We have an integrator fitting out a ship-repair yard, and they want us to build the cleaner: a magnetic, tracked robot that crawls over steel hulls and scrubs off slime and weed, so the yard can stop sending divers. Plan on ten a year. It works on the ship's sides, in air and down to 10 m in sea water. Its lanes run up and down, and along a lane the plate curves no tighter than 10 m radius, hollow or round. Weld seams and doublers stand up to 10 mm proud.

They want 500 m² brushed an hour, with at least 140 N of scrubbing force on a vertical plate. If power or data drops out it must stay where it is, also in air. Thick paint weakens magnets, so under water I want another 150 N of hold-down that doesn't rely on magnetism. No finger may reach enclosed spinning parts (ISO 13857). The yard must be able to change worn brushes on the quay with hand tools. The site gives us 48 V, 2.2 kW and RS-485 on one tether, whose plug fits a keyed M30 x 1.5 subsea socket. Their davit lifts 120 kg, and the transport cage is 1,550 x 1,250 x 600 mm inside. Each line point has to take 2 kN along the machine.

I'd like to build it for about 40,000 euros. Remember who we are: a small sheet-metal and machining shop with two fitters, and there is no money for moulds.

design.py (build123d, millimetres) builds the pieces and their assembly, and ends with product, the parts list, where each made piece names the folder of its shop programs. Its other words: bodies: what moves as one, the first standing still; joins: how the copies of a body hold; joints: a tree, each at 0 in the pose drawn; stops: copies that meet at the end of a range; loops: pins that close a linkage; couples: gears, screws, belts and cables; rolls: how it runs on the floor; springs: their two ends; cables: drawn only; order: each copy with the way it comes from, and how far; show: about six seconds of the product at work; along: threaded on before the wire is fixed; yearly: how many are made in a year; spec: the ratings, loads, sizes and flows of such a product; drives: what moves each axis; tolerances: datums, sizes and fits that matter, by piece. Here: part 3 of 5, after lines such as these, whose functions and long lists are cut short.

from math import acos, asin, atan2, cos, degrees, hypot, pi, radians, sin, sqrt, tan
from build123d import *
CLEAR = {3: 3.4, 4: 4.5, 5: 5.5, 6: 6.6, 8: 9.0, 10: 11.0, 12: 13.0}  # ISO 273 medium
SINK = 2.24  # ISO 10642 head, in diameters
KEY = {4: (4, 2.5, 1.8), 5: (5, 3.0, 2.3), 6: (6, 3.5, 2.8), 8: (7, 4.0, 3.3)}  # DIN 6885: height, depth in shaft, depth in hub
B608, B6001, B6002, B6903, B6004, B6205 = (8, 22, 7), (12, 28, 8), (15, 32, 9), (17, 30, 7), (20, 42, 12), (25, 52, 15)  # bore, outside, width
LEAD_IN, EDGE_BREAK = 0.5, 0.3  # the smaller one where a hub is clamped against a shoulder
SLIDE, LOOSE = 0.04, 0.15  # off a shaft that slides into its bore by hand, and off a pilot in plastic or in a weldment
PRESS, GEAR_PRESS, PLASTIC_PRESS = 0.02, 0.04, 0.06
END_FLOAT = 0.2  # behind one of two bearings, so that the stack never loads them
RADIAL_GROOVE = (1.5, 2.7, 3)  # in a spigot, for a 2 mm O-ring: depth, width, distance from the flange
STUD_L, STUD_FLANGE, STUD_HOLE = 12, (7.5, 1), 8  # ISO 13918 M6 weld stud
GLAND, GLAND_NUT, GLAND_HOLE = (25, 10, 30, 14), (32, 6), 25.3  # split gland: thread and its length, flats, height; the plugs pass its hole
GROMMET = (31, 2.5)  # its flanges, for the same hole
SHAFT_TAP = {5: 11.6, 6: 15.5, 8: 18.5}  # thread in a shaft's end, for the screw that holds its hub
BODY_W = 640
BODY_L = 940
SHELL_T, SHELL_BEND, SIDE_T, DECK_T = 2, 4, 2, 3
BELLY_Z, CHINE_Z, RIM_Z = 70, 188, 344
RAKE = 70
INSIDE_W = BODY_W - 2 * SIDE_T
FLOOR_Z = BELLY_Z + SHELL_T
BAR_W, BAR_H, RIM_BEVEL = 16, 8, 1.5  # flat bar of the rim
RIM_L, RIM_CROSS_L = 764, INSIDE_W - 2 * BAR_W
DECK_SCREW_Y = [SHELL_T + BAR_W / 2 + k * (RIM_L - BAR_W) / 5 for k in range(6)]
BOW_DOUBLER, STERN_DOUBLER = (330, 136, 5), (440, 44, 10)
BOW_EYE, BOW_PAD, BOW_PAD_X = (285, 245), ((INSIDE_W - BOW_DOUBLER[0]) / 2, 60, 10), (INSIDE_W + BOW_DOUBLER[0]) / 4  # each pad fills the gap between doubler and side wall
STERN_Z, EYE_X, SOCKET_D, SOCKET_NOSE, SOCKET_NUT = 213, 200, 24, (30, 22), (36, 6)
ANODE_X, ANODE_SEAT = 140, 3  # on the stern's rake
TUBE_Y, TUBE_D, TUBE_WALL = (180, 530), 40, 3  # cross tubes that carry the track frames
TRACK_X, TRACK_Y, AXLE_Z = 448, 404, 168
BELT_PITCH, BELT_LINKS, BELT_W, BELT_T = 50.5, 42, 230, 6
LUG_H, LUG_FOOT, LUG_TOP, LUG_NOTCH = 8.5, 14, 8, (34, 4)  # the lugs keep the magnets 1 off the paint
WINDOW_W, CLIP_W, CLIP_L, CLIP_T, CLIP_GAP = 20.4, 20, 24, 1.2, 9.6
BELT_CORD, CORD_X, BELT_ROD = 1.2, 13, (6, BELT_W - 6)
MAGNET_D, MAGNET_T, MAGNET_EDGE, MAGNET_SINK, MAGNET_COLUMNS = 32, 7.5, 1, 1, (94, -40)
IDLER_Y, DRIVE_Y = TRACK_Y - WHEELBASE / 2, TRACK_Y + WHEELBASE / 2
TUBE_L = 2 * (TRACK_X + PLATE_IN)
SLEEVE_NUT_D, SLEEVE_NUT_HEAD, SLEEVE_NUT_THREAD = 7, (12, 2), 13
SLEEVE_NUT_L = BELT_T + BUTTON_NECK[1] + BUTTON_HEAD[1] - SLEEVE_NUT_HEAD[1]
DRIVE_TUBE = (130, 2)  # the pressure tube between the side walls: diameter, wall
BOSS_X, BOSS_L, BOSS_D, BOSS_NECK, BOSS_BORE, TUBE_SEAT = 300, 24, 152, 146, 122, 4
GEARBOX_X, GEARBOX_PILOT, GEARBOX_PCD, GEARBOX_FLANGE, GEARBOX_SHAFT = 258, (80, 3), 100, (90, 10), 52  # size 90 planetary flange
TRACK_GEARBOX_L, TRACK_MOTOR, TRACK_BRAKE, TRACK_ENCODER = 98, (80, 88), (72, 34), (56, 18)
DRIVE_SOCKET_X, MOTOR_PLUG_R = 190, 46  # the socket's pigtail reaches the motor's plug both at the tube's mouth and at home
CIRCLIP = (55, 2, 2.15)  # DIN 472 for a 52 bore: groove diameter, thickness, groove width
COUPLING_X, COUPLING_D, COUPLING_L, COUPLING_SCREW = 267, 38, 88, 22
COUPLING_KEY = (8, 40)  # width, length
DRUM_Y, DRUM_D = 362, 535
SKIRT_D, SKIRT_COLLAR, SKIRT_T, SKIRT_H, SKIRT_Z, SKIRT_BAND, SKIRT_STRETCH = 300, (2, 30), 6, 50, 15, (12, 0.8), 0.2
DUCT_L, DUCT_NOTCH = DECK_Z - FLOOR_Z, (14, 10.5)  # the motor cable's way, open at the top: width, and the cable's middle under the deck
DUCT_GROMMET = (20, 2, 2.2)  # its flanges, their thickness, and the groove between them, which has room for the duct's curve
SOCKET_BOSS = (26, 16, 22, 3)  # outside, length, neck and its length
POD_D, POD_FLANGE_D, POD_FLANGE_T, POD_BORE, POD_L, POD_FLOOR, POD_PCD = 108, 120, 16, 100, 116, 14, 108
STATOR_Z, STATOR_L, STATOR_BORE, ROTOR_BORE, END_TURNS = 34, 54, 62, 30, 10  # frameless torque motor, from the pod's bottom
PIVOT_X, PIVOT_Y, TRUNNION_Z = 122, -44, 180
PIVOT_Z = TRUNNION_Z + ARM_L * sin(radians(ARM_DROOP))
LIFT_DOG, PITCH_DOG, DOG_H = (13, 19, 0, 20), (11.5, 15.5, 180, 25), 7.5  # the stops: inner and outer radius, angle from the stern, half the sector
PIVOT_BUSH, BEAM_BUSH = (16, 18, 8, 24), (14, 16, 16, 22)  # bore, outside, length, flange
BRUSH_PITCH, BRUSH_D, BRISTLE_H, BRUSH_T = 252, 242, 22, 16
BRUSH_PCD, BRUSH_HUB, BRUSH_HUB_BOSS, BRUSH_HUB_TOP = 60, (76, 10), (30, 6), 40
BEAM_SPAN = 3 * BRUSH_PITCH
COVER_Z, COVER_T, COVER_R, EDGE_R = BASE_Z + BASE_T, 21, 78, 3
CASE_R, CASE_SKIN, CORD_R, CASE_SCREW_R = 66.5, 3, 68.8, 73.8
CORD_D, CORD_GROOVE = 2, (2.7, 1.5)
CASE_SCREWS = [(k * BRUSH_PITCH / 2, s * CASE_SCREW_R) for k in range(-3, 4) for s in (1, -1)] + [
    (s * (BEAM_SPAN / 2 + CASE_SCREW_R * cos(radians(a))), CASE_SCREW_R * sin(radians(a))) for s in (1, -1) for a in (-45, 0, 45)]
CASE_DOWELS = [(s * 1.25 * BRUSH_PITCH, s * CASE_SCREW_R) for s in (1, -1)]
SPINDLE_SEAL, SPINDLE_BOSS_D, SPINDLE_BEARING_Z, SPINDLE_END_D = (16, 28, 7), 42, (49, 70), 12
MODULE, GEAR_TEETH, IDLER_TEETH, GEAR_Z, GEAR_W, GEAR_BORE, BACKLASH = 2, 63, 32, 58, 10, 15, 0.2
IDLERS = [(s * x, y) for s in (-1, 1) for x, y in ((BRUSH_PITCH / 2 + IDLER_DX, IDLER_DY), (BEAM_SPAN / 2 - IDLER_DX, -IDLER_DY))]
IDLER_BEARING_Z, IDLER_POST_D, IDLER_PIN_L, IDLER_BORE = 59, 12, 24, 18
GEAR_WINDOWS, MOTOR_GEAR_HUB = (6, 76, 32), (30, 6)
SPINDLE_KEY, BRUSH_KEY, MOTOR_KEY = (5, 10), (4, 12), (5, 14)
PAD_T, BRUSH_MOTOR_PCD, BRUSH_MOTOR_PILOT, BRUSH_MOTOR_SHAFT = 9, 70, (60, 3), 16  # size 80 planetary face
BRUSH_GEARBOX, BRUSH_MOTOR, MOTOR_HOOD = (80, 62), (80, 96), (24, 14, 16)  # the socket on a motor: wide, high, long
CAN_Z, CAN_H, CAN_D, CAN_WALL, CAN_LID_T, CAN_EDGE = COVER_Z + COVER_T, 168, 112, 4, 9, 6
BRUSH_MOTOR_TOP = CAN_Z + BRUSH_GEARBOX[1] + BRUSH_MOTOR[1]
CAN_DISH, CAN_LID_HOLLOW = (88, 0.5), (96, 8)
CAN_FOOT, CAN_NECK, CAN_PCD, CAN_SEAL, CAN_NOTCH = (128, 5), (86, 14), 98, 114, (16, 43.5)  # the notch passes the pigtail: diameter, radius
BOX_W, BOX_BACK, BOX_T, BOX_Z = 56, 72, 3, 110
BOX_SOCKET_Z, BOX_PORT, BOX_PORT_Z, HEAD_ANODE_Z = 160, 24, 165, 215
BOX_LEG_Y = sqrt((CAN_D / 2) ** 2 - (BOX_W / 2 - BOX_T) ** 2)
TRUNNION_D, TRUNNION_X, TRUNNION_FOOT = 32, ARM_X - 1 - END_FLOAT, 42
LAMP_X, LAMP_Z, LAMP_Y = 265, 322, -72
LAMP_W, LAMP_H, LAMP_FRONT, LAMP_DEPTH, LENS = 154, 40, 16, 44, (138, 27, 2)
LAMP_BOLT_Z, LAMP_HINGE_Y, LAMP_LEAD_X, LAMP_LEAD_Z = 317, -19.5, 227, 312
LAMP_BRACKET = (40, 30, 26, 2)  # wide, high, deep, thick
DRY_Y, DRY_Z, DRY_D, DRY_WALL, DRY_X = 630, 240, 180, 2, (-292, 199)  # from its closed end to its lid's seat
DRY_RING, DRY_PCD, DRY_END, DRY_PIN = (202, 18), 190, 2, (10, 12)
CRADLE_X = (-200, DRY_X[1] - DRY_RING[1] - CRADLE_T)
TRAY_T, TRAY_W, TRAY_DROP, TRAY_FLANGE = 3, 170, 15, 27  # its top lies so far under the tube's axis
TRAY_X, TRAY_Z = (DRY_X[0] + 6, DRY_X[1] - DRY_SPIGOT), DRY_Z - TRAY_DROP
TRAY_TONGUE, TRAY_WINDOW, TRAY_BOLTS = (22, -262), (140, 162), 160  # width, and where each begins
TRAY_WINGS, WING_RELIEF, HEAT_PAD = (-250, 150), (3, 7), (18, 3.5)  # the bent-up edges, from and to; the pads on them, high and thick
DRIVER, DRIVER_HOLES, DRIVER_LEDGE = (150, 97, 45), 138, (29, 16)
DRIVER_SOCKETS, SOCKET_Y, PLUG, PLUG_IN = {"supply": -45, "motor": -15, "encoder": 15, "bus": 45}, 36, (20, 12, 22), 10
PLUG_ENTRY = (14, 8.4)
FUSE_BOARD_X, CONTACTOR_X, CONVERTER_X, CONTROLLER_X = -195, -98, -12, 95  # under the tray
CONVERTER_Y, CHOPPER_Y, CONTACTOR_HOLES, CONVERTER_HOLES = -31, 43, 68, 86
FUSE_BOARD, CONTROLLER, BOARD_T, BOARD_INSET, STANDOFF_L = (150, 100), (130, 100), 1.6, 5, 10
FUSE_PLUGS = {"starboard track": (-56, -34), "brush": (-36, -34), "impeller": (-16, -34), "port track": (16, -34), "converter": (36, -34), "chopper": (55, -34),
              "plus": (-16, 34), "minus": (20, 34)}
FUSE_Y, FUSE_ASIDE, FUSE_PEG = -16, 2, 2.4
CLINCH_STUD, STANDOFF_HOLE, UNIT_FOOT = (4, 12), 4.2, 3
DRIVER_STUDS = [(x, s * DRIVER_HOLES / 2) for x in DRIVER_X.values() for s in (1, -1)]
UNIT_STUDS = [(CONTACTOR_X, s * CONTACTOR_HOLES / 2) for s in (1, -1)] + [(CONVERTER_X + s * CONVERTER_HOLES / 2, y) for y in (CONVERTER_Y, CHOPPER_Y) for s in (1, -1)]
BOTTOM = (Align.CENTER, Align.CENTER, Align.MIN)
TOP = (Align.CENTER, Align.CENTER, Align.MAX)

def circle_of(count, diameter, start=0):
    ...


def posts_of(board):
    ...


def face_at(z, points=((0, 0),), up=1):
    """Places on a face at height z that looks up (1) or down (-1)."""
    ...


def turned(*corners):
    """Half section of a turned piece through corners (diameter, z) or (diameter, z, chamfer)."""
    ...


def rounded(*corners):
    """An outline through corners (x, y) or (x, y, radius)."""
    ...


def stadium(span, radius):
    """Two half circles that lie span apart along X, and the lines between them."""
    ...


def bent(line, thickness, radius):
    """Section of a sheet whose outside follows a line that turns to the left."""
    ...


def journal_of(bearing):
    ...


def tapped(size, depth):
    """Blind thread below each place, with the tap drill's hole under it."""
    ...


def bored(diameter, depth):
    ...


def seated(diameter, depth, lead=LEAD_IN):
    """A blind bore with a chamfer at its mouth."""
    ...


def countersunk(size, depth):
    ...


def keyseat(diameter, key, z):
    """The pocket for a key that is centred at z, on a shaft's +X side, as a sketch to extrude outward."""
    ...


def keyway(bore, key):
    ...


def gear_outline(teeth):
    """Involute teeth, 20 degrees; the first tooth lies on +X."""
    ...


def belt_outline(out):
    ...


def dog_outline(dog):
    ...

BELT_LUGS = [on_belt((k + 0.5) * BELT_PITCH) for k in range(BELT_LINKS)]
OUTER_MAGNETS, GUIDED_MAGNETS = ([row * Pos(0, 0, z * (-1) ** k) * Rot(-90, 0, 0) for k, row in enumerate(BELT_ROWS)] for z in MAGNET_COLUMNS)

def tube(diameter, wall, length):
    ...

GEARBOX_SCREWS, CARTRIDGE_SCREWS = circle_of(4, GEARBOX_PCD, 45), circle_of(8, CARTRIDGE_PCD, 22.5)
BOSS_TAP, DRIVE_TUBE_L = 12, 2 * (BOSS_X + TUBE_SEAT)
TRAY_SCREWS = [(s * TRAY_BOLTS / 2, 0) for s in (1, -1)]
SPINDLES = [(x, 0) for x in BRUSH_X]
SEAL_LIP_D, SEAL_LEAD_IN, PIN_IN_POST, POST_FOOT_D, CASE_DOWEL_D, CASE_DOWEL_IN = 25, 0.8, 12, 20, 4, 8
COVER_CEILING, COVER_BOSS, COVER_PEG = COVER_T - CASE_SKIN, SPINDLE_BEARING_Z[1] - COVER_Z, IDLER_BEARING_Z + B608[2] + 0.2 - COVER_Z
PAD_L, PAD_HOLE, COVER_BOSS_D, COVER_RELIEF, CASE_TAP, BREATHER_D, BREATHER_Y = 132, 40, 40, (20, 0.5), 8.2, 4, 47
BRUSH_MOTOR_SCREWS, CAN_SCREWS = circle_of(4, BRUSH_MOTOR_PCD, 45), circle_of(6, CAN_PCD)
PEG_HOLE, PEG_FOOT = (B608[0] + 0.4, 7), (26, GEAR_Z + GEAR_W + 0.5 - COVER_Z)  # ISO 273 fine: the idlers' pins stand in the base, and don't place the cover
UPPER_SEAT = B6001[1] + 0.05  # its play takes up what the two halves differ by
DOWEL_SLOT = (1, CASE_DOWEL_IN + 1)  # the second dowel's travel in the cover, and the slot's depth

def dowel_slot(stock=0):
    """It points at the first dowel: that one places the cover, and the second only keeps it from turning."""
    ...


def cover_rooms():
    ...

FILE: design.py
def make_beam_cover():
    """Upper half of the gear case: it carries the spindles' upper bearings and, on its thick middle, the motor and the can."""
    with BuildPart() as cover:
        extrude(stadium(BEAM_SPAN, COVER_R), COVER_T)
        fillet(cover.edges().group_by(Axis.Z)[-1], EDGE_R)
        extrude(stadium(BEAM_SPAN, CASE_R), COVER_T - PAD_T, mode=Mode.SUBTRACT)
        extrude(cover_rooms(), COVER_CEILING, (0, 0, 1), mode=Mode.SUBTRACT)
        with Locations(*face_at(COVER_BOSS, SPINDLES)):  # bearing bosses
            Cylinder(COVER_BOSS_D / 2, COVER_T - COVER_BOSS, align=BOTTOM)
        with Locations(*face_at(COVER_BOSS, SPINDLES, -1)):
            seated(UPPER_SEAT, B6001[2] + END_FLOAT)
            bored(COVER_RELIEF[0], B6001[2] + END_FLOAT + COVER_RELIEF[1])
        with Locations(*face_at(COVER_PEG, IDLERS)):  # pegs for the idlers' pins
            Cylinder(IDLER_POST_D / 2, COVER_T - COVER_PEG, align=BOTTOM)
        with Locations(*face_at(PEG_FOOT[1], IDLERS)):  # shoulders that keep the idler gears on their bearings
            Cylinder(PEG_FOOT[0] / 2, COVER_T - PEG_FOOT[1], align=BOTTOM)
        with Locations(*face_at(COVER_PEG, IDLERS, -1)):
            seated(*PEG_HOLE)
        with Locations((0, BREATHER_Y, COVER_T)):  # lets the probe in the can sense the gear room
            Hole(BREATHER_D / 2)
        with Locations((0, 0, COVER_T)):  # motor's pilot and the can's O-ring groove
            Hole(PAD_HOLE / 2)
            seated(BRUSH_MOTOR_PILOT[0], BRUSH_MOTOR_PILOT[1] + 0.5, EDGE_BREAK)
        with BuildSketch(Plane.XY.offset(COVER_T)):
            Circle((CAN_SEAL + CORD_D + CORD_GROOVE[0]) / 2)
            Circle((CAN_SEAL + CORD_D - CORD_GROOVE[0]) / 2, mode=Mode.SUBTRACT)
        extrude(amount=-CORD_GROOVE[1], mode=Mode.SUBTRACT)
        for size, places in ((6, BRUSH_MOTOR_SCREWS), (4, CAN_SCREWS)):
            with Locations(*face_at(COVER_T - PAD_T, places, -1)):
                countersunk(size, PAD_T)
        with Locations(*face_at(0, CASE_SCREWS, -1)):
            tapped(4, CASE_TAP)
        with Locations(*face_at(0, CASE_DOWELS[:1], -1)):
            seated(CASE_DOWEL_D, CASE_DOWEL_IN + 2, EDGE_BREAK)
        extrude(dowel_slot(), DOWEL_SLOT[1], (0, 0, 1), mode=Mode.SUBTRACT)
        chamfer(cover.edges(Select.LAST).group_by(Axis.Z)[0], EDGE_BREAK)
    return cover.part


HUB_FOOT = BRUSH_HUB_TOP - BRUSH_HUB[1] - BRUSH_HUB_BOSS[1]
SPINDLE_KEYS = [(SPINDLE_END_D, BRUSH_KEY, (HUB_FOOT + BRUSH_HUB_TOP) / 2), (GEAR_BORE, SPINDLE_KEY, GEAR_Z + GEAR_W / 2 + 1)]
SPINDLE_Z = (HUB_FOOT + 0.5, SPINDLE_BEARING_Z[1] + B6001[2] - 0.5)


def spindle_profile(stock=0):
    """The seal's land is ground, and is thinner than the seat, so the bearing passes without touching it."""
    (foot, top), (step, shoulder), end, gear = SPINDLE_Z, SPINDLE_BEARING_Z, SPINDLE_END_D - SLIDE, GEAR_BORE + GEAR_PRESS
    land, lower, upper, collar = SPINDLE_SEAL[0] + 2 * stock, journal_of(B6903), journal_of(B6001), step + B6903[2]
    return turned((0, foot), (end, foot, LEAD_IN), (end, BRUSH_HUB_TOP), (land, BRUSH_HUB_TOP, EDGE_BREAK + stock), (land, step + stock), (lower, step + LEAD_IN), (lower, collar), (20, collar), (20, GEAR_Z),
                  (gear, GEAR_Z), (gear, shoulder, LEAD_IN), (upper, shoulder), (upper, top, LEAD_IN), (0, top))


def make_spindle():
    with BuildPart() as spindle:
        revolve(spindle_profile(), Axis.Z)
        for diameter, key, z in SPINDLE_KEYS:
            extrude(keyseat(diameter, key, z), 10, mode=Mode.SUBTRACT)
        with Locations(*face_at(SPINDLE_Z[0], up=-1)):
            tapped(5, SHAFT_TAP[5])
    return spindle.part


BRUSH_SCREWS = circle_of(4, BRUSH_PCD, 45)


def make_brush_hub():
    (flange, thick), (boss, high) = BRUSH_HUB, BRUSH_HUB_BOSS
    with BuildPart() as hub:
        revolve(turned((SPINDLE_END_D, 0), (boss - 0.2, 0, 1), (boss - 0.2, high), (flange, high, LEAD_IN), (flange, high + thick, LEAD_IN), (SPINDLE_END_D, high + thick, EDGE_BREAK)), Axis.Z)
        keyway(SPINDLE_END_D, BRUSH_KEY)
        with Locations(*BRUSH_SCREWS):
            Hole(6 / 2)
    return hub.part


GEAR_HOLES = circle_of(*GEAR_WINDOWS[:2])


def big_gear(bore, key, hub=None):
    with BuildPart() as gear:
        extrude(gear_outline(GEAR_TEETH), GEAR_W)
        if hub:
            Cylinder(hub[0] / 2, hub[1], align=TOP)
        with Locations(*(face_at(GEAR_W) if hub else face_at(0, up=-1))):
            seated(bore, 2 * GEAR_W)
        keyway(bore, key)
        with Locations(*GEAR_HOLES):
            Hole(GEAR_WINDOWS[2] / 2)
    return gear.part


def make_spindle_gear():
    return big_gear(GEAR_BORE, SPINDLE_KEY)


def make_motor_gear():
    """Hardened, since it runs in grease against the two inner spindles' aluminium gears."""
    return big_gear(BRUSH_MOTOR_SHAFT, MOTOR_KEY, MOTOR_GEAR_HUB)


def make_idler_gear():
    """Two of these between neighbouring spindles turn the outer brushes against the inner ones."""
    with BuildPart() as gear:
        extrude(gear_outline(IDLER_TEETH), GEAR_W)
        Hole(IDLER_BORE / 2)
        with Locations(*face_at(0, up=-1)):
            seated(B608[1] - PLASTIC_PRESS, IDLER_BEARING_Z + B608[2] - GEAR_Z)
    return gear.part


CAN_TAP = 8.2


def make_can():
    """The socket's pigtail is plugged onto the motor with the can held just above it, and passes the notch in the neck. The can is leak-tested once all its seams are welded."""
    (foot, thick), (neck, high), bore = CAN_FOOT, CAN_NECK, CAN_D - 2 * CAN_WALL
    with BuildPart() as can:
        revolve(turned((neck, 0, LEAD_IN), (foot, 0), (foot, thick), (CAN_D, thick), (CAN_D, CAN_H), (bore, CAN_H, LEAD_IN), (bore, high), (neck, high)), Axis.Z)
        fillet(can.edges().filter_by(GeomType.CIRCLE).filter_by_position(Axis.Z, thick, thick), 3)
        with Locations(*face_at(0, CAN_SCREWS, -1)):
            tapped(4, CAN_TAP)
        with Locations(Plane((0, 0, TRUNNION_Z - CAN_Z), z_dir=(1, 0, 0))):
            Hole(TRUNNION_D / 2)
        with Locations(Plane((0, CAN_D / 2, BOX_PORT_Z - CAN_Z), z_dir=(0, 1, 0))):
            bored(BOX_PORT, 3 * CAN_WALL)
        with Locations((0, CAN_NOTCH[1], high)):
            bored(CAN_NOTCH[0], high)
    return can.part


LID_SPIGOT = (CAN_D - 2 * CAN_WALL - 0.2, 3)


def make_can_lid():
    with BuildPart() as lid:
        with BuildSketch() as outline:
            Circle(CAN_D / 2)
            add(rounded((-BOX_W / 2, 0), (BOX_W / 2, 0), (BOX_W / 2, BOX_BACK, CAN_EDGE + 1), (-BOX_W / 2, BOX_BACK, CAN_EDGE + 1)))
            fillet([v for v in outline.vertices() if abs(v.Y - sqrt(CAN_D**2 - BOX_W**2) / 2) < 0.01], 7)
        extrude(amount=CAN_LID_T)
        fillet(lid.edges().group_by(Axis.Z)[-1], CAN_EDGE)
        with Locations((0, 0, CAN_LID_T)):
            bored(*CAN_DISH)
        Cylinder(LID_SPIGOT[0] / 2, LID_SPIGOT[1], align=TOP)
        with Locations(*face_at(-LID_SPIGOT[1], up=-1)):
            bored(*CAN_LID_HOLLOW)
    return lid.part


BOX_LINE = [(BOX_W / 2, BOX_LEG_Y), (BOX_W / 2, BOX_BACK), (-BOX_W / 2, BOX_BACK), (-BOX_W / 2, BOX_LEG_Y)]
BOX_H, BOX_BEND = CAN_Z + CAN_H - BOX_Z - BOX_T, 4


def make_cable_box():
    with BuildPart() as box:
        extrude(bent(BOX_LINE, BOX_T, BOX_BEND), BOX_H)
        with Locations(Plane((0, BOX_BACK, BOX_SOCKET_Z - BOX_Z - BOX_T), z_dir=(0, 1, 0))):
            bored(SOCKET_BOSS[2], BOX_T)
    return box.part


def make_box_floor():
    with BuildPart() as floor:
        with BuildSketch():
            add(rounded(BOX_LINE[0], *[(*p, BOX_BEND + BOX_T) for p in BOX_LINE[1:3]], BOX_LINE[3]))
            Circle(CAN_D / 2, mode=Mode.SUBTRACT)
        extrude(amount=BOX_T)
    return floor.part


TRUNNION_L, TRUNNION_BORE = TRUNNION_X - TRUNNION_FOOT, BEAM_BUSH[2] + 2


def trunnion_profile():
    """As turned, with the boss that the dog is milled from."""
    outside = TRUNNION_D - 0.1
    return turned((0, -TRUNNION_L), (outside, -TRUNNION_L, LEAD_IN), (outside, DOG_H), (0, DOG_H))


def make_trunnion():
    with BuildPart() as trunnion:
        revolve(trunnion_profile(), Axis.Z)
        with BuildSketch():
            Circle(TRUNNION_D / 2)
            add(dog_outline(PITCH_DOG), mode=Mode.SUBTRACT)
        extrude(amount=DOG_H, mode=Mode.SUBTRACT)
        seated(BEAM_BUSH[1], TRUNNION_BORE)
    return trunnion.part


# ================================================================ lamp brackets, tray and boards
LAMP_BRACKET_LINE = [(-LAMP_BRACKET[0] / 2, LAMP_BRACKET[2]), (-LAMP_BRACKET[0] / 2, 0), (LAMP_BRACKET[0] / 2, 0), (LAMP_BRACKET[0] / 2, LAMP_BRACKET[2])]


def make_lamp_bracket():
    _, high, _, thick = LAMP_BRACKET
    with BuildPart() as bracket:
        extrude(bent(LAMP_BRACKET_LINE, thick, thick), high / 2, both=True)
        with Locations(Plane.XZ):
            Hole(STUD_HOLE / 2)
        with Locations(Plane((0, -LAMP_HINGE_Y, 0), z_dir=(1, 0, 0))):
            Hole(CLEAR[6] / 2)
    return bracket.part


TRAY_LINE = [(TRAY_X[0], TRAY_FLANGE), (TRAY_X[0], -TRAY_T), (TRAY_X[1], -TRAY_T), (TRAY_X[1], TRAY_FLANGE)]
STANDOFFS = [(x + v, u) for x, board in ((FUSE_BOARD_X, FUSE_BOARD), (CONTROLLER_X, CONTROLLER)) for u, v in posts_of(board)]
TRAY_PIN_HOLE = DRY_PIN[0] + 0.4


WING_LINE = [(-TRAY_W / 2, TRAY_FLANGE), (-TRAY_W / 2, -TRAY_T), (TRAY_W / 2, -TRAY_T), (TRAY_W / 2, TRAY_FLANGE)]
WING_X, WING_L = sum(TRAY_WINGS) / 2, TRAY_WINGS[1] - TRAY_WINGS[0]


def make_control_tray():
    """Drivers above, boards and switchgear below. Two lugs bolt it to the lid, and its tongue slips onto the pin; the cables pass at both ends.
    Drivers, converter and chopper lie on it in thermal paste, and its wings pass their heat through two pads to the tube's wall."""
    (tongue, root), (window, sill), (slit, deep) = TRAY_TONGUE, TRAY_WINDOW, WING_RELIEF
    with BuildPart() as tray:
        extrude(Plane.XZ * bent(TRAY_LINE, TRAY_T, TRAY_T), TRAY_W / 2, both=True)
        with BuildSketch():
            with Locations(*[(root, s * (tongue + TRAY_W) / 2) for s in (1, -1)]):
                Rectangle(TRAY_W, TRAY_W, align=(Align.MAX, Align.CENTER))
            with Locations((sill, 0)):
                Rectangle(TRAY_W, window, align=(Align.MIN, Align.CENTER))
            with Locations(*[(WING_X, s * TRAY_W / 2) for s in (1, -1)]):
                Rectangle(WING_L + 2 * slit, 2 * deep)
        extrude(amount=2 * TRAY_FLANGE, both=True, mode=Mode.SUBTRACT)
        extrude(Plane.YZ.offset(WING_X) * bent(WING_LINE, TRAY_T, TRAY_T), WING_L / 2, both=True)
        with Locations(Plane((TRAY_X[0], 0, TRAY_DROP), z_dir=(-1, 0, 0))):
            bored(TRAY_PIN_HOLE, TRAY_T)
        with Locations(*[Plane((TRAY_X[1], y, TRAY_DROP), z_dir=(1, 0, 0)) for y, _ in TRAY_SCREWS]):
            bored(CLEAR[4], TRAY_T)
        for diameter, places in ((CLINCH_STUD[0], DRIVER_STUDS + UNIT_STUDS), (STANDOFF_HOLE, STANDOFFS)):
            with Locations(*places):
                bored(diameter, TRAY_T)
    return tray.part


def bare_board(size):
    with BuildPart() as board:
        with BuildSketch():
            Rectangle(*size)
            with Locations(*posts_of(size)):
                Circle(3.2 / 2, mode=Mode.SUBTRACT)
        extrude(amount=BOARD_T)
    return board.part


def make_fuse_board():
    with BuildPart() as board:
        add(bare_board(FUSE_BOARD))
        with Locations(*[(x + FUSE_ASIDE, FUSE_Y) for x, _ in list(FUSE_PLUGS.values())[:4]]):
            Hole(FUSE_PEG / 2)
    return board.part


def make_controller():
    return bare_board(CONTROLLER)


# ================================================================ bought parts
CAP_HEAD = {3: (5.5, 2.5), 4: (7, 3), 5: (8.5, 4), 6: (10, 5), 8: (13, 6)}  # ISO 4762: head, key
HEXAGON = {4: (7, 2.8, 3.2, 5), 5: (8, 3.5, 4.7, 6.2), 6: (10, 4, 5.2, 7), 8: (13, 5.3, 6.8, 9.2), 10: (16, 6.4, 8.4, 11.4)}  # flats, bolt head, nut, locknut


def hexagon(flats, z):
    return Face(Wire.make_polygon([(x, y, z) for x, y in circle_of(6, flats / cos(pi / 6))]))


def shank(size, length, top=0):
    return (0, -length), (size, -length, 0.1 * size), (size, top)


def cap_screw(size, length):
    head, key = CAP_HEAD[size]
    with BuildPart() as screw:
        revolve(turned(*shank(size, length), (head, 0), (head, size, 0.08 * size), (0, size)), Axis.Z)
        extrude(hexagon(key, 0.45 * size), size, mode=Mode.SUBTRACT)
    return screw.part


def countersunk_screw(size, length):
    with BuildPart() as screw:
        revolve(turned(*shank(size, length, -(SINK - 1) * size / 2), (SINK * size, 0), (0, 0)), Axis.Z)
        extrude(hexagon(0.62 * size, -0.44 * size), size, mode=Mode.SUBTRACT)
    return screw.part


def hexagon_bolt(size, length):
    flats, head = HEXAGON[size][:2]
    with BuildPart() as bolt:
        revolve(turned(*shank(size, length), (0, 0)), Axis.Z)
        extrude(hexagon(flats, 0), head)
    return bolt.part


def set_screw(size, length):
    with BuildPart() as screw:
        revolve(turned(*shank(size, length), (0, 0)), Axis.Z)
        extrude(hexagon(size / 2, -size / 2), size, mode=Mode.SUBTRACT)
    return screw.part


def plain_nut(size, flats, high):
    with BuildPart() as nut:
        extrude(hexagon(flats, 0), high)
        Hole(size / 2)
    return nut.part


def locknut(size):
    flats, _, high, whole = HEXAGON[size]
    with BuildPart() as nut:
        extrude(hexagon(flats, 0), high)
        Cone(0.47 * flats, 0.4 * flats, whole, align=BOTTOM)
        Hole(size / 2)
    return nut.part


def flange_nut():
    with BuildPart() as nut:
        extrude(hexagon(HEXAGON[5][0], 0), 7)
        Cylinder(11.6 / 2, 1.2, align=BOTTOM)
        Hole(5 / 2)
    return nut.part


def make_sleeve_nut():
    """Passes button and belt and butts on the magnet, so the screw is tightened on steel; a key in its head holds it."""
    head, thick = SLEEVE_NUT_HEAD
    with BuildPart() as nut:
        revolve(turned((5, -SLEEVE_NUT_L), (SLEEVE_NUT_D, -SLEEVE_NUT_L), (SLEEVE_NUT_D, 0), (head, 0), (head, thick, EDGE_BREAK), (0, thick),
                       (0, SLEEVE_NUT_THREAD - SLEEVE_NUT_L), (5, SLEEVE_NUT_THREAD - SLEEVE_NUT_L)), Axis.Z)
        extrude(hexagon(CAP_HEAD[5][1], -thick), 2 * thick, mode=Mode.SUBTRACT)
    return nut.part


def dome_nut():
    with BuildPart() as nut:
        extrude(hexagon(HEXAGON[10][0], 0), 8)
        Cylinder(7.6, 20, align=BOTTOM)
        fillet(nut.edges().sort_by(Axis.Z)[-1], 7.2)
        Cylinder(10 / 2, 12, align=BOTTOM, mode=Mode.SUBTRACT)
    return nut.part


def washer(bore, outside, thick):
    return tube(outside, (outside - bore) / 2, thick)


def dowel(size, length):
    with BuildPart() as pin:
        revolve(turned((0, 0), (size, 0, 0.1 * size), (size, length, 0.1 * size), (0, length)), Axis.Z)
    return pin.part


def parallel_key(key):
    """Stands on z = 0, its length along X."""
    with BuildPart() as bar:
        extrude(stadium(key[1] - key[0], key[0] / 2), KEY[key[0]][0])
    return bar.part


def inner_ring(bearing):
    bore, outside, width = bearing
    return washer(bore, bore + 0.32 * (outside - bore), width)


def outer_ring(bearing):
    """With its balls and shields."""
    bore, outside, width = bearing
    inside = bore + 0.32 * (outside - bore) + 0.6
    with BuildPart() as ring:
        revolve(turned((inside, 0), (outside, 0, 0.3), (outside, width, 0.3), (inside, width)), Axis.Z)
    return ring.part


def lip_seal(size):
    """In DIN 3760 sizes; only its main lip is drawn, a little into the shaft"""
    shaft, outside, width = size
    with BuildPart() as seal:
        revolve(turned((shaft + 1.6, 0), (outside, 0, 0.4), (outside, width), (outside - 2.4, width), (outside - 2.4, 1.4), (shaft + 3.6, 1.4), (shaft + 3, width - 1),
                       (shaft + 0.8, width - 1), (shaft - 0.3, width - 2)), Axis.Z)
    return seal.part


def o_ring(bore, cord=CORD_D):
    with BuildPart() as ring:
        Torus((bore + cord) / 2, cord / 2)
    return ring.part


def make_case_cord():
    with BuildPart() as cord:
        with BuildSketch(Plane((0, CORD_R, 0), z_dir=(1, 0, 0))):
            Circle(CORD_D / 2)
        sweep(path=stadium(BEAM_SPAN, CORD_R).outer_wire())
    return cord.part


def flanged_bush(size):
    bore, outside, length, flange = size
    with BuildPart() as bush:
        revolve(turned((bore, -length), (outside, -length, 0.3), (outside, 0), (flange, 0), (flange, 1), (bore, 1)), Axis.Z)
    return bush.part


def make_circlip():
    with BuildPart() as clip:
        add(washer(47, CIRCLIP[0], CIRCLIP[1]))
        Box(CIRCLIP[0], 14, 10, align=(Align.MIN, Align.CENTER, Align.CENTER), mode=Mode.SUBTRACT)
    return clip.part


LAMP_CABLE, IMPELLER_CABLE, MOTOR_CABLE = 6, 8, 9


def make_gland():
    """In two halves, like its nut, that close round a cable whose plugs are moulded on."""
    size, length, flats, high = GLAND
    with BuildPart() as body:
        revolve(turned((0, -length), (size, -length), (size, high, 2.5), (0, high)), Axis.Z)
        extrude(hexagon(flats, 0), high / 2)
        Hole(MOTOR_CABLE / 2)
    return body.part


def make_grommet():
    """Slit, so it goes round a lamp's lead once the plug has passed the bow."""
    flange, thick = GROMMET
    with BuildPart() as grommet:
        revolve(turned((LAMP_CABLE, -SHELL_T - thick), (flange, -SHELL_T - thick, 1), (flange, -SHELL_T), (GLAND_HOLE, -SHELL_T), (GLAND_HOLE, 0), (flange, 0), (flange, thick, 1), (LAMP_CABLE, thick)), Axis.Z)
    return grommet.part


def make_duct_grommet():
    """Slit too. It is pushed down into the duct's notch, where the deck keeps it, and no finger passes beside the cable."""
    flange, thick, groove = DUCT_GROMMET
    neck, half = DUCT_NOTCH[0], groove / 2
    with BuildPart() as grommet:
        revolve(turned((IMPELLER_CABLE, -half - thick), (flange, -half - thick, 0.5), (flange, -half), (neck, -half), (neck, half), (flange, half), (flange, half + thick, 0.5),
                       (IMPELLER_CABLE, half + thick)), Axis.Z)
    return grommet.part


def wall_fitting(thread, length, flats, head, nose):
    """A sensor, valve or socket that screws into a wall, on its own O-ring."""
    with BuildPart() as fitting:
        revolve(turned(*shank(thread, length), (0, 0)), Axis.Z)
        revolve(turned((0, 0), (nose[0], 0), (nose[0], head + nose[1], 1), (0, head + nose[1])), Axis.Z)
        extrude(hexagon(flats, 0), head)
        with Locations((0, 0, head + nose[1])):
            bored(0.6 * nose[0], nose[1])
    return fitting.part


CABLE_SOCKET, SUPPLY_SOCKET = (16, 20, 22, 6, (16, 14)), (SOCKET_D, 24, 36, 8, SOCKET_NOSE)  # thread and its length, flats, head, nose
UNIT_SOCKET = (CABLE_SOCKET[0], 12, *CABLE_SOCKET[2:])
PLUG_BOOT, TETHER_BOOT, STERN_T = 24, 18, SHELL_T + STERN_DOUBLER[2]
TETHER_BARREL = STERN_T + SOCKET_NUT[1] + SOCKET_NOSE[1]


def make_tether_socket():
    """Moulded on its cable; it goes through the stern from inside, and a nut holds it."""
    *_, flats, head, (nose, length) = SUPPLY_SOCKET
    with BuildPart() as socket:
        revolve(turned((0, -head - TETHER_BOOT), (0.6 * nose, -head - TETHER_BOOT), (nose, -head), (nose, TETHER_BARREL, 1), (0, TETHER_BARREL)), Axis.Z)
        extrude(hexagon(flats, -head), head)
        with Locations((0, 0, TETHER_BARREL)):
            bored(0.6 * nose, length)
    return socket.part


def subsea_plug(socket):
    """Moulded on its cable; its sleeve screws onto the socket's nose."""
    *_, head, (nose, length) = socket
    with BuildPart() as plug:
        revolve(turned((nose, head + 1), (nose + 6, head + 1, LEAD_IN), (nose + 6, head + length + 6), (0.8 * nose, head + length + PLUG_BOOT), (0, head + length + PLUG_BOOT),
                       (0, head + length), (nose, head + length)), Axis.Z)
    return plug.part


EYE_SHANK = 20.5


def make_eye_bolt():
    """DIN 580 M12."""
    with BuildPart() as eye:
        revolve(turned(*shank(12, EYE_SHANK), (30, 0), (24, 12), (0, 12)), Axis.Z)
        with Locations(Location((0, 0, 28), (90, 0, 0))):
            Torus(21, 6)
    return eye.part


def make_weld_stud():
    flange, thick = STUD_FLANGE
    with BuildPart() as stud:
        revolve(turned((0, 0), (flange, 0), (flange, thick), (6, thick), (6, STUD_L, 0.6), (0, STUD_L)), Axis.Z)
    return stud.part


def make_anode(diameter):
    high = diameter / 4
    with BuildPart() as anode:
        revolve(turned((STUD_HOLE, 0), (diameter, 0), (diameter - high / 2, high, 2), (24, high), (22, ANODE_SEAT), (STUD_HOLE, ANODE_SEAT)), Axis.Z)
    return anode.part


def make_skirt():
    """Stretched over its collar; drawn a little into it."""
    return washer(SKIRT_D - SKIRT_STRETCH, SKIRT_D + 2 * SKIRT_T, SKIRT_H)


def make_skirt_band():
    """Screwed up until it squeezes the rubber by an eighth; its worm housing lies astern."""
    (wide, thick), bore = SKIRT_BAND, SKIRT_D + 2 * SKIRT_T - 1.4
    with BuildPart() as band:
        add(washer(bore, bore + 2 * thick, wide))
        with Locations(Location((0, bore / 2 + 5.2, wide / 2), (0, 90, 0))):
            Cylinder(5, 22)
    return band.part


def belt_cords():
    """The endless cords on each side of the windows, and the glass-fibre rod that runs right across each lug."""
    with BuildPart() as cords:
        for side in (1, -1):
            extrude(Pos(0, 0, side * CORD_X) * (belt_outline(BELT_CORD / 2) - belt_outline(-BELT_CORD / 2)), BELT_CORD / 2, both=True)
        with Locations(*BELT_LUGS):
            Box(BELT_ROD[0], BELT_T - 2 * CLIP_T, BELT_ROD[1])
    return cords.part


def make_belt():
    """Snowmobile track, trimmed to width and punched for the magnets."""
    half, top = BELT_T / 2, BELT_T / 2 + LUG_H
    with BuildPart() as lug:
        extrude(rounded((-LUG_FOOT / 2, half - 1.5), (LUG_FOOT / 2, half - 1.5), (LUG_TOP / 2, top), (-LUG_TOP / 2, top)), BELT_W / 2, both=True)
        with Locations((0, top, MAGNET_COLUMNS[0] - LUG_NOTCH[0])):
            Box(LUG_FOOT, 2 * LUG_NOTCH[1], LUG_NOTCH[0], mode=Mode.SUBTRACT)
        Box(2 * LUG_FOOT, 3 * top, WINDOW_W, mode=Mode.SUBTRACT)
        extrude(rounded((-CLIP_GAP / 2, 0), (CLIP_GAP / 2, 0), (LUG_TOP / 2, top - LUG_NOTCH[1]), (-LUG_TOP / 2, top - LUG_NOTCH[1])), WINDOW_W / 2 + 1, both=True)
        with Locations((0, CLIP_T / 2)):
            Box(CLIP_L - 2 * CLIP_T, BELT_T - CLIP_T, WINDOW_W + 2)
    with BuildPart() as belt:
        for side in (1, -1):
            extrude(Pos(0, 0, side * WINDOW_W / 2) * (belt_outline(half) - belt_outline(-half)), (BELT_W - WINDOW_W) / 2, (0, 0, side))
        with Locations(*[place * Rot(0, 180 * k, 0) for k, place in enumerate(BELT_LUGS)]):
            add(lug.part)
        for magnets, diameter in ((OUTER_MAGNETS, CLEAR[5]), (GUIDED_MAGNETS, SLEEVE_NUT_D)):
            with Locations(*magnets):
                Hole(diameter / 2, BELT_T)
        add(belt_cords(), mode=Mode.SUBTRACT)
    return belt.part


def make_belt_steel():
    """What takes the pull: the cords and rods, and a clip round each lug for the sprocket's teeth to push on."""
    with BuildPart() as clip:
        with BuildSketch():
            with Locations((0, CLIP_T / 2)):
                RectangleRounded(CLIP_L, BELT_T + CLIP_T, 1.5)
                Rectangle(CLIP_L - 2 * CLIP_T, BELT_T - CLIP_T, mode=Mode.SUBTRACT)
            Rectangle(CLIP_GAP, BELT_T, align=(Align.CENTER, Align.MIN), mode=Mode.SUBTRACT)
        extrude(amount=CLIP_W / 2, both=True)
    with BuildPart() as steel:
        add(belt_cords())
        with Locations(*BELT_LUGS):
            add(clip.part)
    return steel.part


def make_magnet():
    """Neodymium blocks potted in a 316L can, which is laser-welded shut at its back and leak-tested. The can takes the grit: it is 0.3 thick at the face and 0.7 at the rim.
    A welded-in 316L bush lines hole and countersink, so the screw bears on its own alloy."""
    top = MAGNET_T
    with BuildPart() as magnet:
        revolve(turned((CLEAR[5], 0), (MAGNET_D, 0, MAGNET_EDGE), (MAGNET_D, top, MAGNET_EDGE), (SINK * 5 + 2 * MAGNET_SINK, top), (CLEAR[5], top - MAGNET_SINK - (SINK * 5 - CLEAR[5]) / 2)), Axis.Z)
    return magnet.part


def make_track_gearbox():
    with BuildPart() as gearbox:
        with BuildSketch():
            RectangleRounded(GEARBOX_FLANGE[0], GEARBOX_FLANGE[0], 8)
            with Locations(*GEARBOX_SCREWS):
                Circle(CLEAR[6] / 2, mode=Mode.SUBTRACT)
        extrude(amount=-GEARBOX_FLANGE[1])
        Cylinder(TRACK_MOTOR[0] / 2 + 2, TRACK_GEARBOX_L, align=TOP)
        Cylinder(GEARBOX_PILOT[0] / 2 - SLIDE / 2, GEARBOX_PILOT[1], align=BOTTOM)
        with Locations((0, 0, GEARBOX_PILOT[1])):
            bored(35.1, 30)
    return gearbox.part


GEARBOX_KEY_Z = GEARBOX_SHAFT - 2 - COUPLING_KEY[1] / 2


def make_track_output():
    with BuildPart() as output:
        revolve(turned((0, -26.9), (35, -26.9), (35, COUPLING_X - GEARBOX_X), (B6205[0], COUPLING_X - GEARBOX_X), (B6205[0], GEARBOX_SHAFT, 1), (0, GEARBOX_SHAFT)), Axis.Z)
        extrude(keyseat(B6205[0], COUPLING_KEY, GEARBOX_KEY_Z), 10, mode=Mode.SUBTRACT)
    return output.part


def drum_case(size, ribs=0):
    """The case of a motor, brake or encoder, from z = 0 up."""
    with BuildPart() as case:
        revolve(turned((0, 0), (size[0], 0, 1), (size[0], size[1], 2), (0, size[1])), Axis.Z)
        for k in range(ribs):
            with Locations((0, 0, size[1] * (k + 1) / (ribs + 1))):
                add(washer(size[0] - 4, size[0] + 2, 3), mode=Mode.SUBTRACT)
    return case.part


def motor_socket(place):
    """For the keyed plug, which comes in along the place's Z."""
    with Locations(place):
        Box(*MOTOR_HOOD, align=TOP)
    extrude(place * plug_outline(), PLUG_IN, -Plane(place).z_dir, mode=Mode.SUBTRACT)


ENCODER_SOCKET = Location(Plane((MOTOR_PLUG_R, 0, 0), (0, 1, 0), (0, 0, -1)))

BRUSH_SOCKET = Location(Plane((0, 0, BRUSH_MOTOR_TOP - CAN_Z + MOTOR_HOOD[1] / 2), (1, 0, 0), (0, 1, 0)))


def make_track_encoder():
    with BuildPart() as encoder:
        add(drum_case(TRACK_ENCODER))
        Box(MOTOR_PLUG_R, MOTOR_HOOD[0], MOTOR_HOOD[2], align=(Align.MIN, Align.CENTER, Align.MIN))
        motor_socket(ENCODER_SOCKET)
    return encoder.part


def make_stator():
    with BuildPart() as stator:
        revolve(turned((STATOR_BORE, 0), (STATOR_BORE + 4, 0), (STATOR_BORE + 4, -END_TURNS, 3), (POD_BORE - 8, -END_TURNS, 3), (POD_BORE - 8, 0), (POD_BORE - SLIDE, 0), (POD_BORE - SLIDE, STATOR_L),
                       (POD_BORE - 8, STATOR_L), (POD_BORE - 8, STATOR_L + END_TURNS, 3), (STATOR_BORE + 4, STATOR_L + END_TURNS, 3), (STATOR_BORE + 4, STATOR_L), (STATOR_BORE, STATOR_L)), Axis.Z)
    return stator.part


def make_rotor():
    return washer(ROTOR_BORE, STATOR_BORE - 1.2, STATOR_L)


def make_brush_gearmotor():
    with BuildPart() as gearbox:
        add(drum_case(BRUSH_GEARBOX))
        with Locations((0, 0, BRUSH_GEARBOX[1])):
            add(drum_case(BRUSH_MOTOR, 3))
        motor_socket(BRUSH_SOCKET)
        Cylinder(BRUSH_MOTOR_PILOT[0] / 2 - SLIDE / 2, BRUSH_MOTOR_PILOT[1], align=TOP)
        with Locations(*face_at(-BRUSH_MOTOR_PILOT[1], up=-1)):
            bored(20.1, 25)
        with Locations(*face_at(0, BRUSH_MOTOR_SCREWS, -1)):
            bored(6, 14)
    return gearbox.part


MOTOR_GEAR_FOOT = GEAR_Z - MOTOR_GEAR_HUB[1]
MOTOR_KEY_Z = (MOTOR_GEAR_FOOT + GEAR_Z + GEAR_W) / 2 + 0.5


def make_brush_output():
    top, foot, end = CAN_Z - BRUSH_MOTOR_PILOT[1] + 24.9, MOTOR_GEAR_FOOT + 0.5, BRUSH_MOTOR_SHAFT - SLIDE
    with BuildPart() as output:
        revolve(turned((0, foot), (end, foot, LEAD_IN), (end, GEAR_Z + GEAR_W), (20, GEAR_Z + GEAR_W), (20, top), (0, top)), Axis.Z)
        extrude(keyseat(BRUSH_MOTOR_SHAFT, MOTOR_KEY, MOTOR_KEY_Z), 10, mode=Mode.SUBTRACT)
        with Locations(*face_at(foot, up=-1)):
            bored(5, 13)
    return output.part


BRISTLE_R, BRISTLE_ARC, TUFT_ROWS, TUFT_R, TUFT_D = (62, 114), 38, (-6.6, -2.2, 2.2, 6.6), (100, 108, 116), 6.5
CARRIERS = ((57, 95), (96, 119.5), 3)  # the rings in the brush's back that hold the black and the white tufts, and their depth


def make_brush_back():
    with BuildPart() as back:
        Cylinder(BRUSH_D / 2, BRUSH_T, align=BOTTOM)
        fillet(back.edges().sort_by(Axis.Z)[-1], 6)
        Hole(BRUSH_HUB_BOSS[0] / 2)
        with Locations((0, 0, BRUSH_T)):
            bored(BRUSH_HUB[0] + 2, BRISTLE_H + BRUSH_T - BRUSH_HUB_TOP + BRUSH_HUB[1])
        with Locations(*BRUSH_SCREWS):
            Hole(CLEAR[6] / 2)
        add(washer(2 * CARRIERS[0][0], 2 * CARRIERS[1][1], CARRIERS[2]), mode=Mode.SUBTRACT)
    return back.part


def make_bristles():
    """Six dense blocks of black nylon."""
    with BuildPart() as block:
        revolve(turned((2 * BRISTLE_R[0], -BRISTLE_H), (2 * BRISTLE_R[1], -BRISTLE_H, 2), (2 * BRISTLE_R[1], 0), (2 * BRISTLE_R[0], 0)), Axis.Z, BRISTLE_ARC)
    with BuildPart() as bristles:
        add(washer(2 * CARRIERS[0][0], 2 * CARRIERS[0][1], CARRIERS[2]))
        with PolarLocations(0, 6, 30 - BRISTLE_ARC / 2):
            add(block.part)
    return bristles.part


def make_tufts():
    """Four rows of stiff white tufts between each two blocks."""
    with BuildPart() as tufts:
        add(washer(2 * CARRIERS[1][0], 2 * CARRIERS[1][1], CARRIERS[2]))
        with Locations(*[p for r in TUFT_R for row in TUFT_ROWS for p in circle_of(6, 2 * r, row)]):
            Cylinder(TUFT_D / 2, BRISTLE_H, align=TOP)
    return tufts.part


LAMP_FACE = Plane((0, 0, 0), (1, 0, 0), (0, -1, 0))
LENS_ROUND, REFLECTOR_T = 7, 8


def make_lamp():
    """Finned housing; it looks toward -Y from the origin."""
    hinge = (LAMP_HINGE_Y - LAMP_Y, LAMP_BOLT_Z - LAMP_Z)
    with BuildPart() as lamp:
        with BuildSketch(LAMP_FACE):
            RectangleRounded(LAMP_W, LAMP_H, 12)
        extrude(amount=-LAMP_FRONT)
        with BuildSketch(LAMP_FACE):
            RectangleRounded(LAMP_W - 8, LAMP_H - 12, 8)
        extrude(amount=4 - LAMP_DEPTH)
        with BuildPart(mode=Mode.PRIVATE) as fin:
            extrude(Plane.YZ * rounded((0, -LAMP_H / 2 + 1), (LAMP_DEPTH, -LAMP_H / 2 + 1, 12), (LAMP_DEPTH, LAMP_H / 2 - 1, 12), (0, LAMP_H / 2 - 1)), 1.2, both=True)
        with GridLocations(7.5, 0, 18, 1):
            add(fin.part)
        with BuildSketch(Plane.YZ):
            with Locations((hinge[0] - 10, hinge[1])):
                SlotCenterToCenter(20, 14)
            with Locations(hinge):
                Circle(CLEAR[6] / 2, mode=Mode.SUBTRACT)
        extrude(amount=LAMP_BRACKET[0] / 2 - LAMP_BRACKET[3], both=True)
        with BuildSketch(LAMP_FACE):
            RectangleRounded(*LENS[:2], LENS_ROUND)
        extrude(amount=-LENS[2] - REFLECTOR_T, mode=Mode.SUBTRACT)
    return lamp.part


def make_lamp_reflector():
    with BuildPart() as reflector:
        with BuildSketch():
            RectangleRounded(*LENS[:2], LENS_ROUND)
        extrude(amount=-REFLECTOR_T)
        with GridLocations(22, 0, 6, 1):
            Cone(3, 10.5, REFLECTOR_T - 1, align=TOP, mode=Mode.SUBTRACT)
    return reflector.part


def make_lamp_lens():
    with BuildPart() as lens:
        with BuildSketch():
            RectangleRounded(*LENS[:2], LENS_ROUND)
        extrude(amount=-LENS[2])
    return lens.part


def flanged_unit(foot, case, holes):
    """A boxed electric unit on a foot with two holes along X."""
    with BuildPart() as unit:
        Box(*foot, UNIT_FOOT, align=BOTTOM)
        Box(*case, align=BOTTOM)
        with Locations((holes / 2, 0), (-holes / 2, 0)):
            Hole(CLEAR[4] / 2)
    return unit.part


DRIVER_CASE, CONVERTER_CASE, CHOPPER_CASE, CONTACTOR_CASE = (DRIVER_HOLES - 14, DRIVER[1], DRIVER[2]), (74, 74, 32), (74, 50, 32), (52, 58, 44)
CONTACTOR_STUD, LEAK_PROBE, LEAK_Y, HEAD_PROBE_Y = (14, 14), (20, 12, 6), -58, -29


def make_driver():
    deep, ledge = DRIVER_LEDGE
    with BuildPart() as driver:
        add(flanged_unit(DRIVER[:2], DRIVER_CASE, DRIVER_HOLES))
        with Locations((0, DRIVER[1] / 2, ledge)):
            Box(DRIVER_CASE[0], deep, DRIVER[2], align=(Align.CENTER, Align.MAX, Align.MIN), mode=Mode.SUBTRACT)
        with Locations((0, -deep / 2, DRIVER[2])):
            with GridLocations(0, 10, 1, 6):
                Box(DRIVER_CASE[0], 6, 10, align=TOP, mode=Mode.SUBTRACT)
        with BuildSketch(Plane.XY.offset(ledge)):
            with Locations(*[(x, SOCKET_Y) for x in DRIVER_SOCKETS.values()]):
                add(plug_outline())
        extrude(amount=-PLUG_IN, mode=Mode.SUBTRACT)
    return driver.part


def plug_outline():
    """One corner is cut off as its key."""
    x, y = PLUG[0] / 2, PLUG[1] / 2
    return rounded((-x, -y), (x, -y), (x, y - 3), (x - 3, y), (-x, y))


def make_plug():
    """The cable runs through its shell to the contacts on the socket's floor."""
    with BuildPart() as plug:
        with BuildSketch():
            add(plug_outline())
            SlotOverall(*PLUG_ENTRY, mode=Mode.SUBTRACT)
        extrude(amount=PLUG[2])
    return plug.part


def make_converter():
    return flanged_unit((CONVERTER_HOLES + 12, CONVERTER_CASE[1]), CONVERTER_CASE, CONVERTER_HOLES)


def make_chopper():
    return flanged_unit((CONVERTER_HOLES + 12, CHOPPER_CASE[1]), CHOPPER_CASE, CONVERTER_HOLES)


def make_contactor():
    with BuildPart() as contactor:
        add(flanged_unit((CONTACTOR_HOLES + 12, CONTACTOR_CASE[1]), CONTACTOR_CASE, CONTACTOR_HOLES))
        with Locations(*[(0, s * CONTACTOR_STUD[0], CONTACTOR_CASE[2]) for s in (1, -1)]):
            Cylinder(4, CONTACTOR_STUD[1], align=BOTTOM)
    return contactor.part


def make_heat_pad():
    """Drawn into the tube's bore, which squeezes it by 14 to 27 %."""
    with BuildPart() as pad:
        Box(WING_L, *HEAT_PAD, align=BOTTOM)
    return pad.part


def make_leak_probe():
    with BuildPart() as probe:
        Box(*LEAK_PROBE, align=BOTTOM)
    return probe.part


def make_clinch_stud():
    size, length = CLINCH_STUD
    with BuildPart() as stud:
        revolve(turned((0, 0), (size, 0), (size, length, LEAD_IN), (0, length)), Axis.Z)
    return stud.part


# ================================================================ where each copy goes, in the order of assembly
AT, BODIES, JOINS, JOINTS, LOOPS, COUPLES, STOPS, SPRINGS = {}, {"frame": []}, [], [], [], [], [], []
UP, AFT, FORE = (0, 0, 1), (0, 1, 0), (0, -1, 0)
FLIP = Rot(180, 0, 0)
HOIST = (0, 0, 260)  # out through the open deck
FROM_BOW = ((0, 60, 0), HOIST)
SIDES = {1: "port", -1: "starboard"}


def fit(name, body, *places, way=1, travel=60):
    """Places copies of a piece on a body, and gives the step that brings them in: along their own Z (way 1 or -1), or from a direction."""
    names = []
    for place in places:
        AT.setdefault(name, []).append(place)
        names.append(f"{name}-{len(AT[name])}")
    BODIES.setdefault(body, []).extend(names)
    direction = Vector(way) if isinstance(way, tuple) else Plane(places[0]).z_dir * way
    return {"put": names, "from": [round(v, 5) for v in direction.normalized()], "travel": travel}


def by_way(step, *moves):
    """Gives a step several straight moves, from its place outward."""
    return {"put": step["put"], "path": [[round(v, 3) for v in move] for move in moves]}


def together(*steps):
    """The parts of one bought unit come in as one."""
    return {**steps[0], "put": [name for step in steps for name in step["put"]]}


def unit(name, steps, way, travel):
    """Built aside, then brought in."""
    return [{"group": name, "steps": steps}, {"put": ["@" + name], "from": list(way), "travel": travel}]


def joined(step, to, kind):
    """Joins each copy of a step to the one copy of another, or to its own counterpart there."""
    others = to["put"] * len(step["put"])
    JOINS.extend([a, b, kind] for a, b in zip(step["put"], others))
    return step


def stretched(step):
    """An O-ring is stretched into its groove, and a slit grommet opened round its cable. A track belt is endless: it is slid on from the side while the idler is off its axle."""
    return {"put": step["put"], "in_place": "opened"}


def first(step):
    return step["put"][0]


def spread(place, points, z=0, up=1):
    return [place * p for p in face_at(z, points, up)]


def across(side, x, y, z, turn=0):
    """Z points outward on that side; X points astern, turned upward by turn."""
    return Location(Plane((side * x, y, z), AFT, (side, 0, 0))) * Rot(0, 0, side * turn)


def upright(side, x, thickness):
    """For a plate that is drawn in y and z, and lies from x outward on that side."""
    return Location(Plane.YZ.offset(x if side > 0 else -x - thickness))


def facing(origin, way):
    return Location(Plane(origin, (1, 0, 0), way))


def keyed(name, body, shaft, diameter, key, z):
    return fit(name, body, shaft * Location(Plane((diameter / 2 - KEY[key[0]][1], 0, z), (0, 0, 1), (1, 0, 0))), travel=15)


def bearing(name, place, inner_body, outer_body, way=1, travel=60):
    inner, outer = fit(name + " inner ring", inner_body, place, way=way, travel=travel), fit(name + " outer ring", outer_body, place)
    return inner, outer, together(inner, outer)


def radial_ring(name, flange):
    _, width, down = RADIAL_GROOVE
    return stretched(fit(name, "frame", flange * Pos(0, 0, -down - width / 2)))


def hinge(name, on, place, axis, **more):
    JOINTS.append({"name": name, "type": "hinge", "on": on, "moves": name, "at": list(place.position), "axis": list(axis), **more})


LAMP_STUDS = [facing((s * LAMP_X, 0, LAMP_BOLT_Z), FORE) for s in SIDES]
ANODE_STUDS = [facing((s * ANODE_X, BODY_L - RAKE / 2, (BELLY_Z + CHINE_Z) / 2), (0, CHINE_Z - BELLY_Z, -RAKE)) for s in SIDES]
DRIVE_SOCKETS, BOSS_TOP = [facing((s * DRIVE_SOCKET_X, DRIVE_Y, AXLE_Z + DRIVE_TUBE[0] / 2), UP) for s in SIDES], SOCKET_BOSS[1] - SOCKET_BOSS[3]
CRADLES = [across(1, x, DRY_Y, DRY_Z) for x in CRADLE_X]


def hull():
    """The welded body. Only the drive tube's seams keep water out, and they run all round."""
    shell = fit("Shell", "frame", Location())
    steps = [shell,
             joined(fit("Bow doubler", "frame", facing((0, SHELL_T + BOW_DOUBLER[2], PIVOT_Z), FORE), way=-1), shell, "weld"),
             joined(fit("Stern doubler", "frame", facing((0, BODY_L - SHELL_T, STERN_Z), FORE)), shell, "weld"),
             joined(fit("Duct", "frame", Pos(0, DRUM_Y, FLOOR_Z), travel=300), shell, "weld"),
             joined(fit("Skirt collar", "frame", Pos(0, DRUM_Y, BELLY_Z) * FLIP), shell, "weld"),
             *[joined(fit("Weld stud", "frame", *places), shell, "weld") for places in (LAMP_STUDS, ANODE_STUDS)]]
    gussets = {s: joined(fit("Gusset", "frame", *[Location(Plane((s * INSIDE_W / 2, y - s * SIDE_T / 2, FLOOR_Z), (-s, 0, 0), (0, s, 0))) for y in TUBE_Y], way=UP), shell, "weld") for s in SIDES}
    pads = {s: joined(joined(fit("Bow pad", "frame", facing((s * BOW_PAD_X, SHELL_T + BOW_PAD[2], BOW_EYE[1]), FORE) * Rot(0, 0, 90 - 90 * s), way=-1), shell, "weld"),
                      {"put": ["Bow doubler-1"]}, "weld") for s in SIDES}
    steps += [*gussets.values(), *pads.values()]
    walls, housing = {}, fit("Drive tube", "frame", across(1, -DRIVE_TUBE_L / 2, DRIVE_Y, AXLE_Z))
    for s in SIDES:
        wall = walls[s] = fit("Side wall", "frame", upright(s, INSIDE_W / 2, SIDE_T), way=s)
        boss = joined(joined(fit("Drive boss", "frame", across(s, BOSS_X, DRIVE_Y, AXLE_Z), way=-1), wall, "weld"), housing, "weld")
        rim = joined(fit("Rim side", "frame", Pos(s * (INSIDE_W - BAR_W) / 2, SHELL_T + RIM_L / 2, RIM_Z) * Rot(0, 0, 90 * s)), wall, "weld")
        if s < 0:
            steps += unit("drive tube", [housing, joined(fit("Socket boss", "frame", *DRIVE_SOCKETS), housing, "weld")], (s, 0, 0), BODY_W)
        steps += unit(SIDES[s] + " wall", [joined(wall, shell, "weld"), boss, rim], (s, 0, 0), 80)
    cradles = joined(by_way(fit("Cradle", "frame", *CRADLES), (0, -30, 15), HOIST), housing, "weld")
    steps += [cradles, joined(fit("Rim end", "frame", *[Pos(0, y, RIM_Z) * Rot(0, 0, 180 * k) for k, y in enumerate(DECK_SCREW_Y[::5])]), rim, "weld")]
    JOINS.extend([["Rim end-1", first(shell), "weld"], ["Rim end-2", first(shell), "weld"], ["Rim end-1", "Rim side-1", "weld"], ["Rim end-2", "Rim side-1", "weld"]])
    tubes = fit("Cross tube", "frame", *[across(1, -TUBE_L / 2, y, AXLE_Z) for y in TUBE_Y], travel=900)
    joined(cradles, {"put": tubes["put"][1:]}, "weld")
    for s in SIDES:
        joined(joined(gussets[s], walls[s], "weld"), tubes, "weld")
        joined(pads[s], walls[s], "weld")
    steps.append(joined(joined(tubes, walls[1], "weld"), walls[-1], "weld"))
    return steps + [joined(fit("Tube plug", "frame", *[across(s, TUBE_L / 2, y, AXLE_Z) for y in TUBE_Y]), tubes, "weld") for s in SIDES]
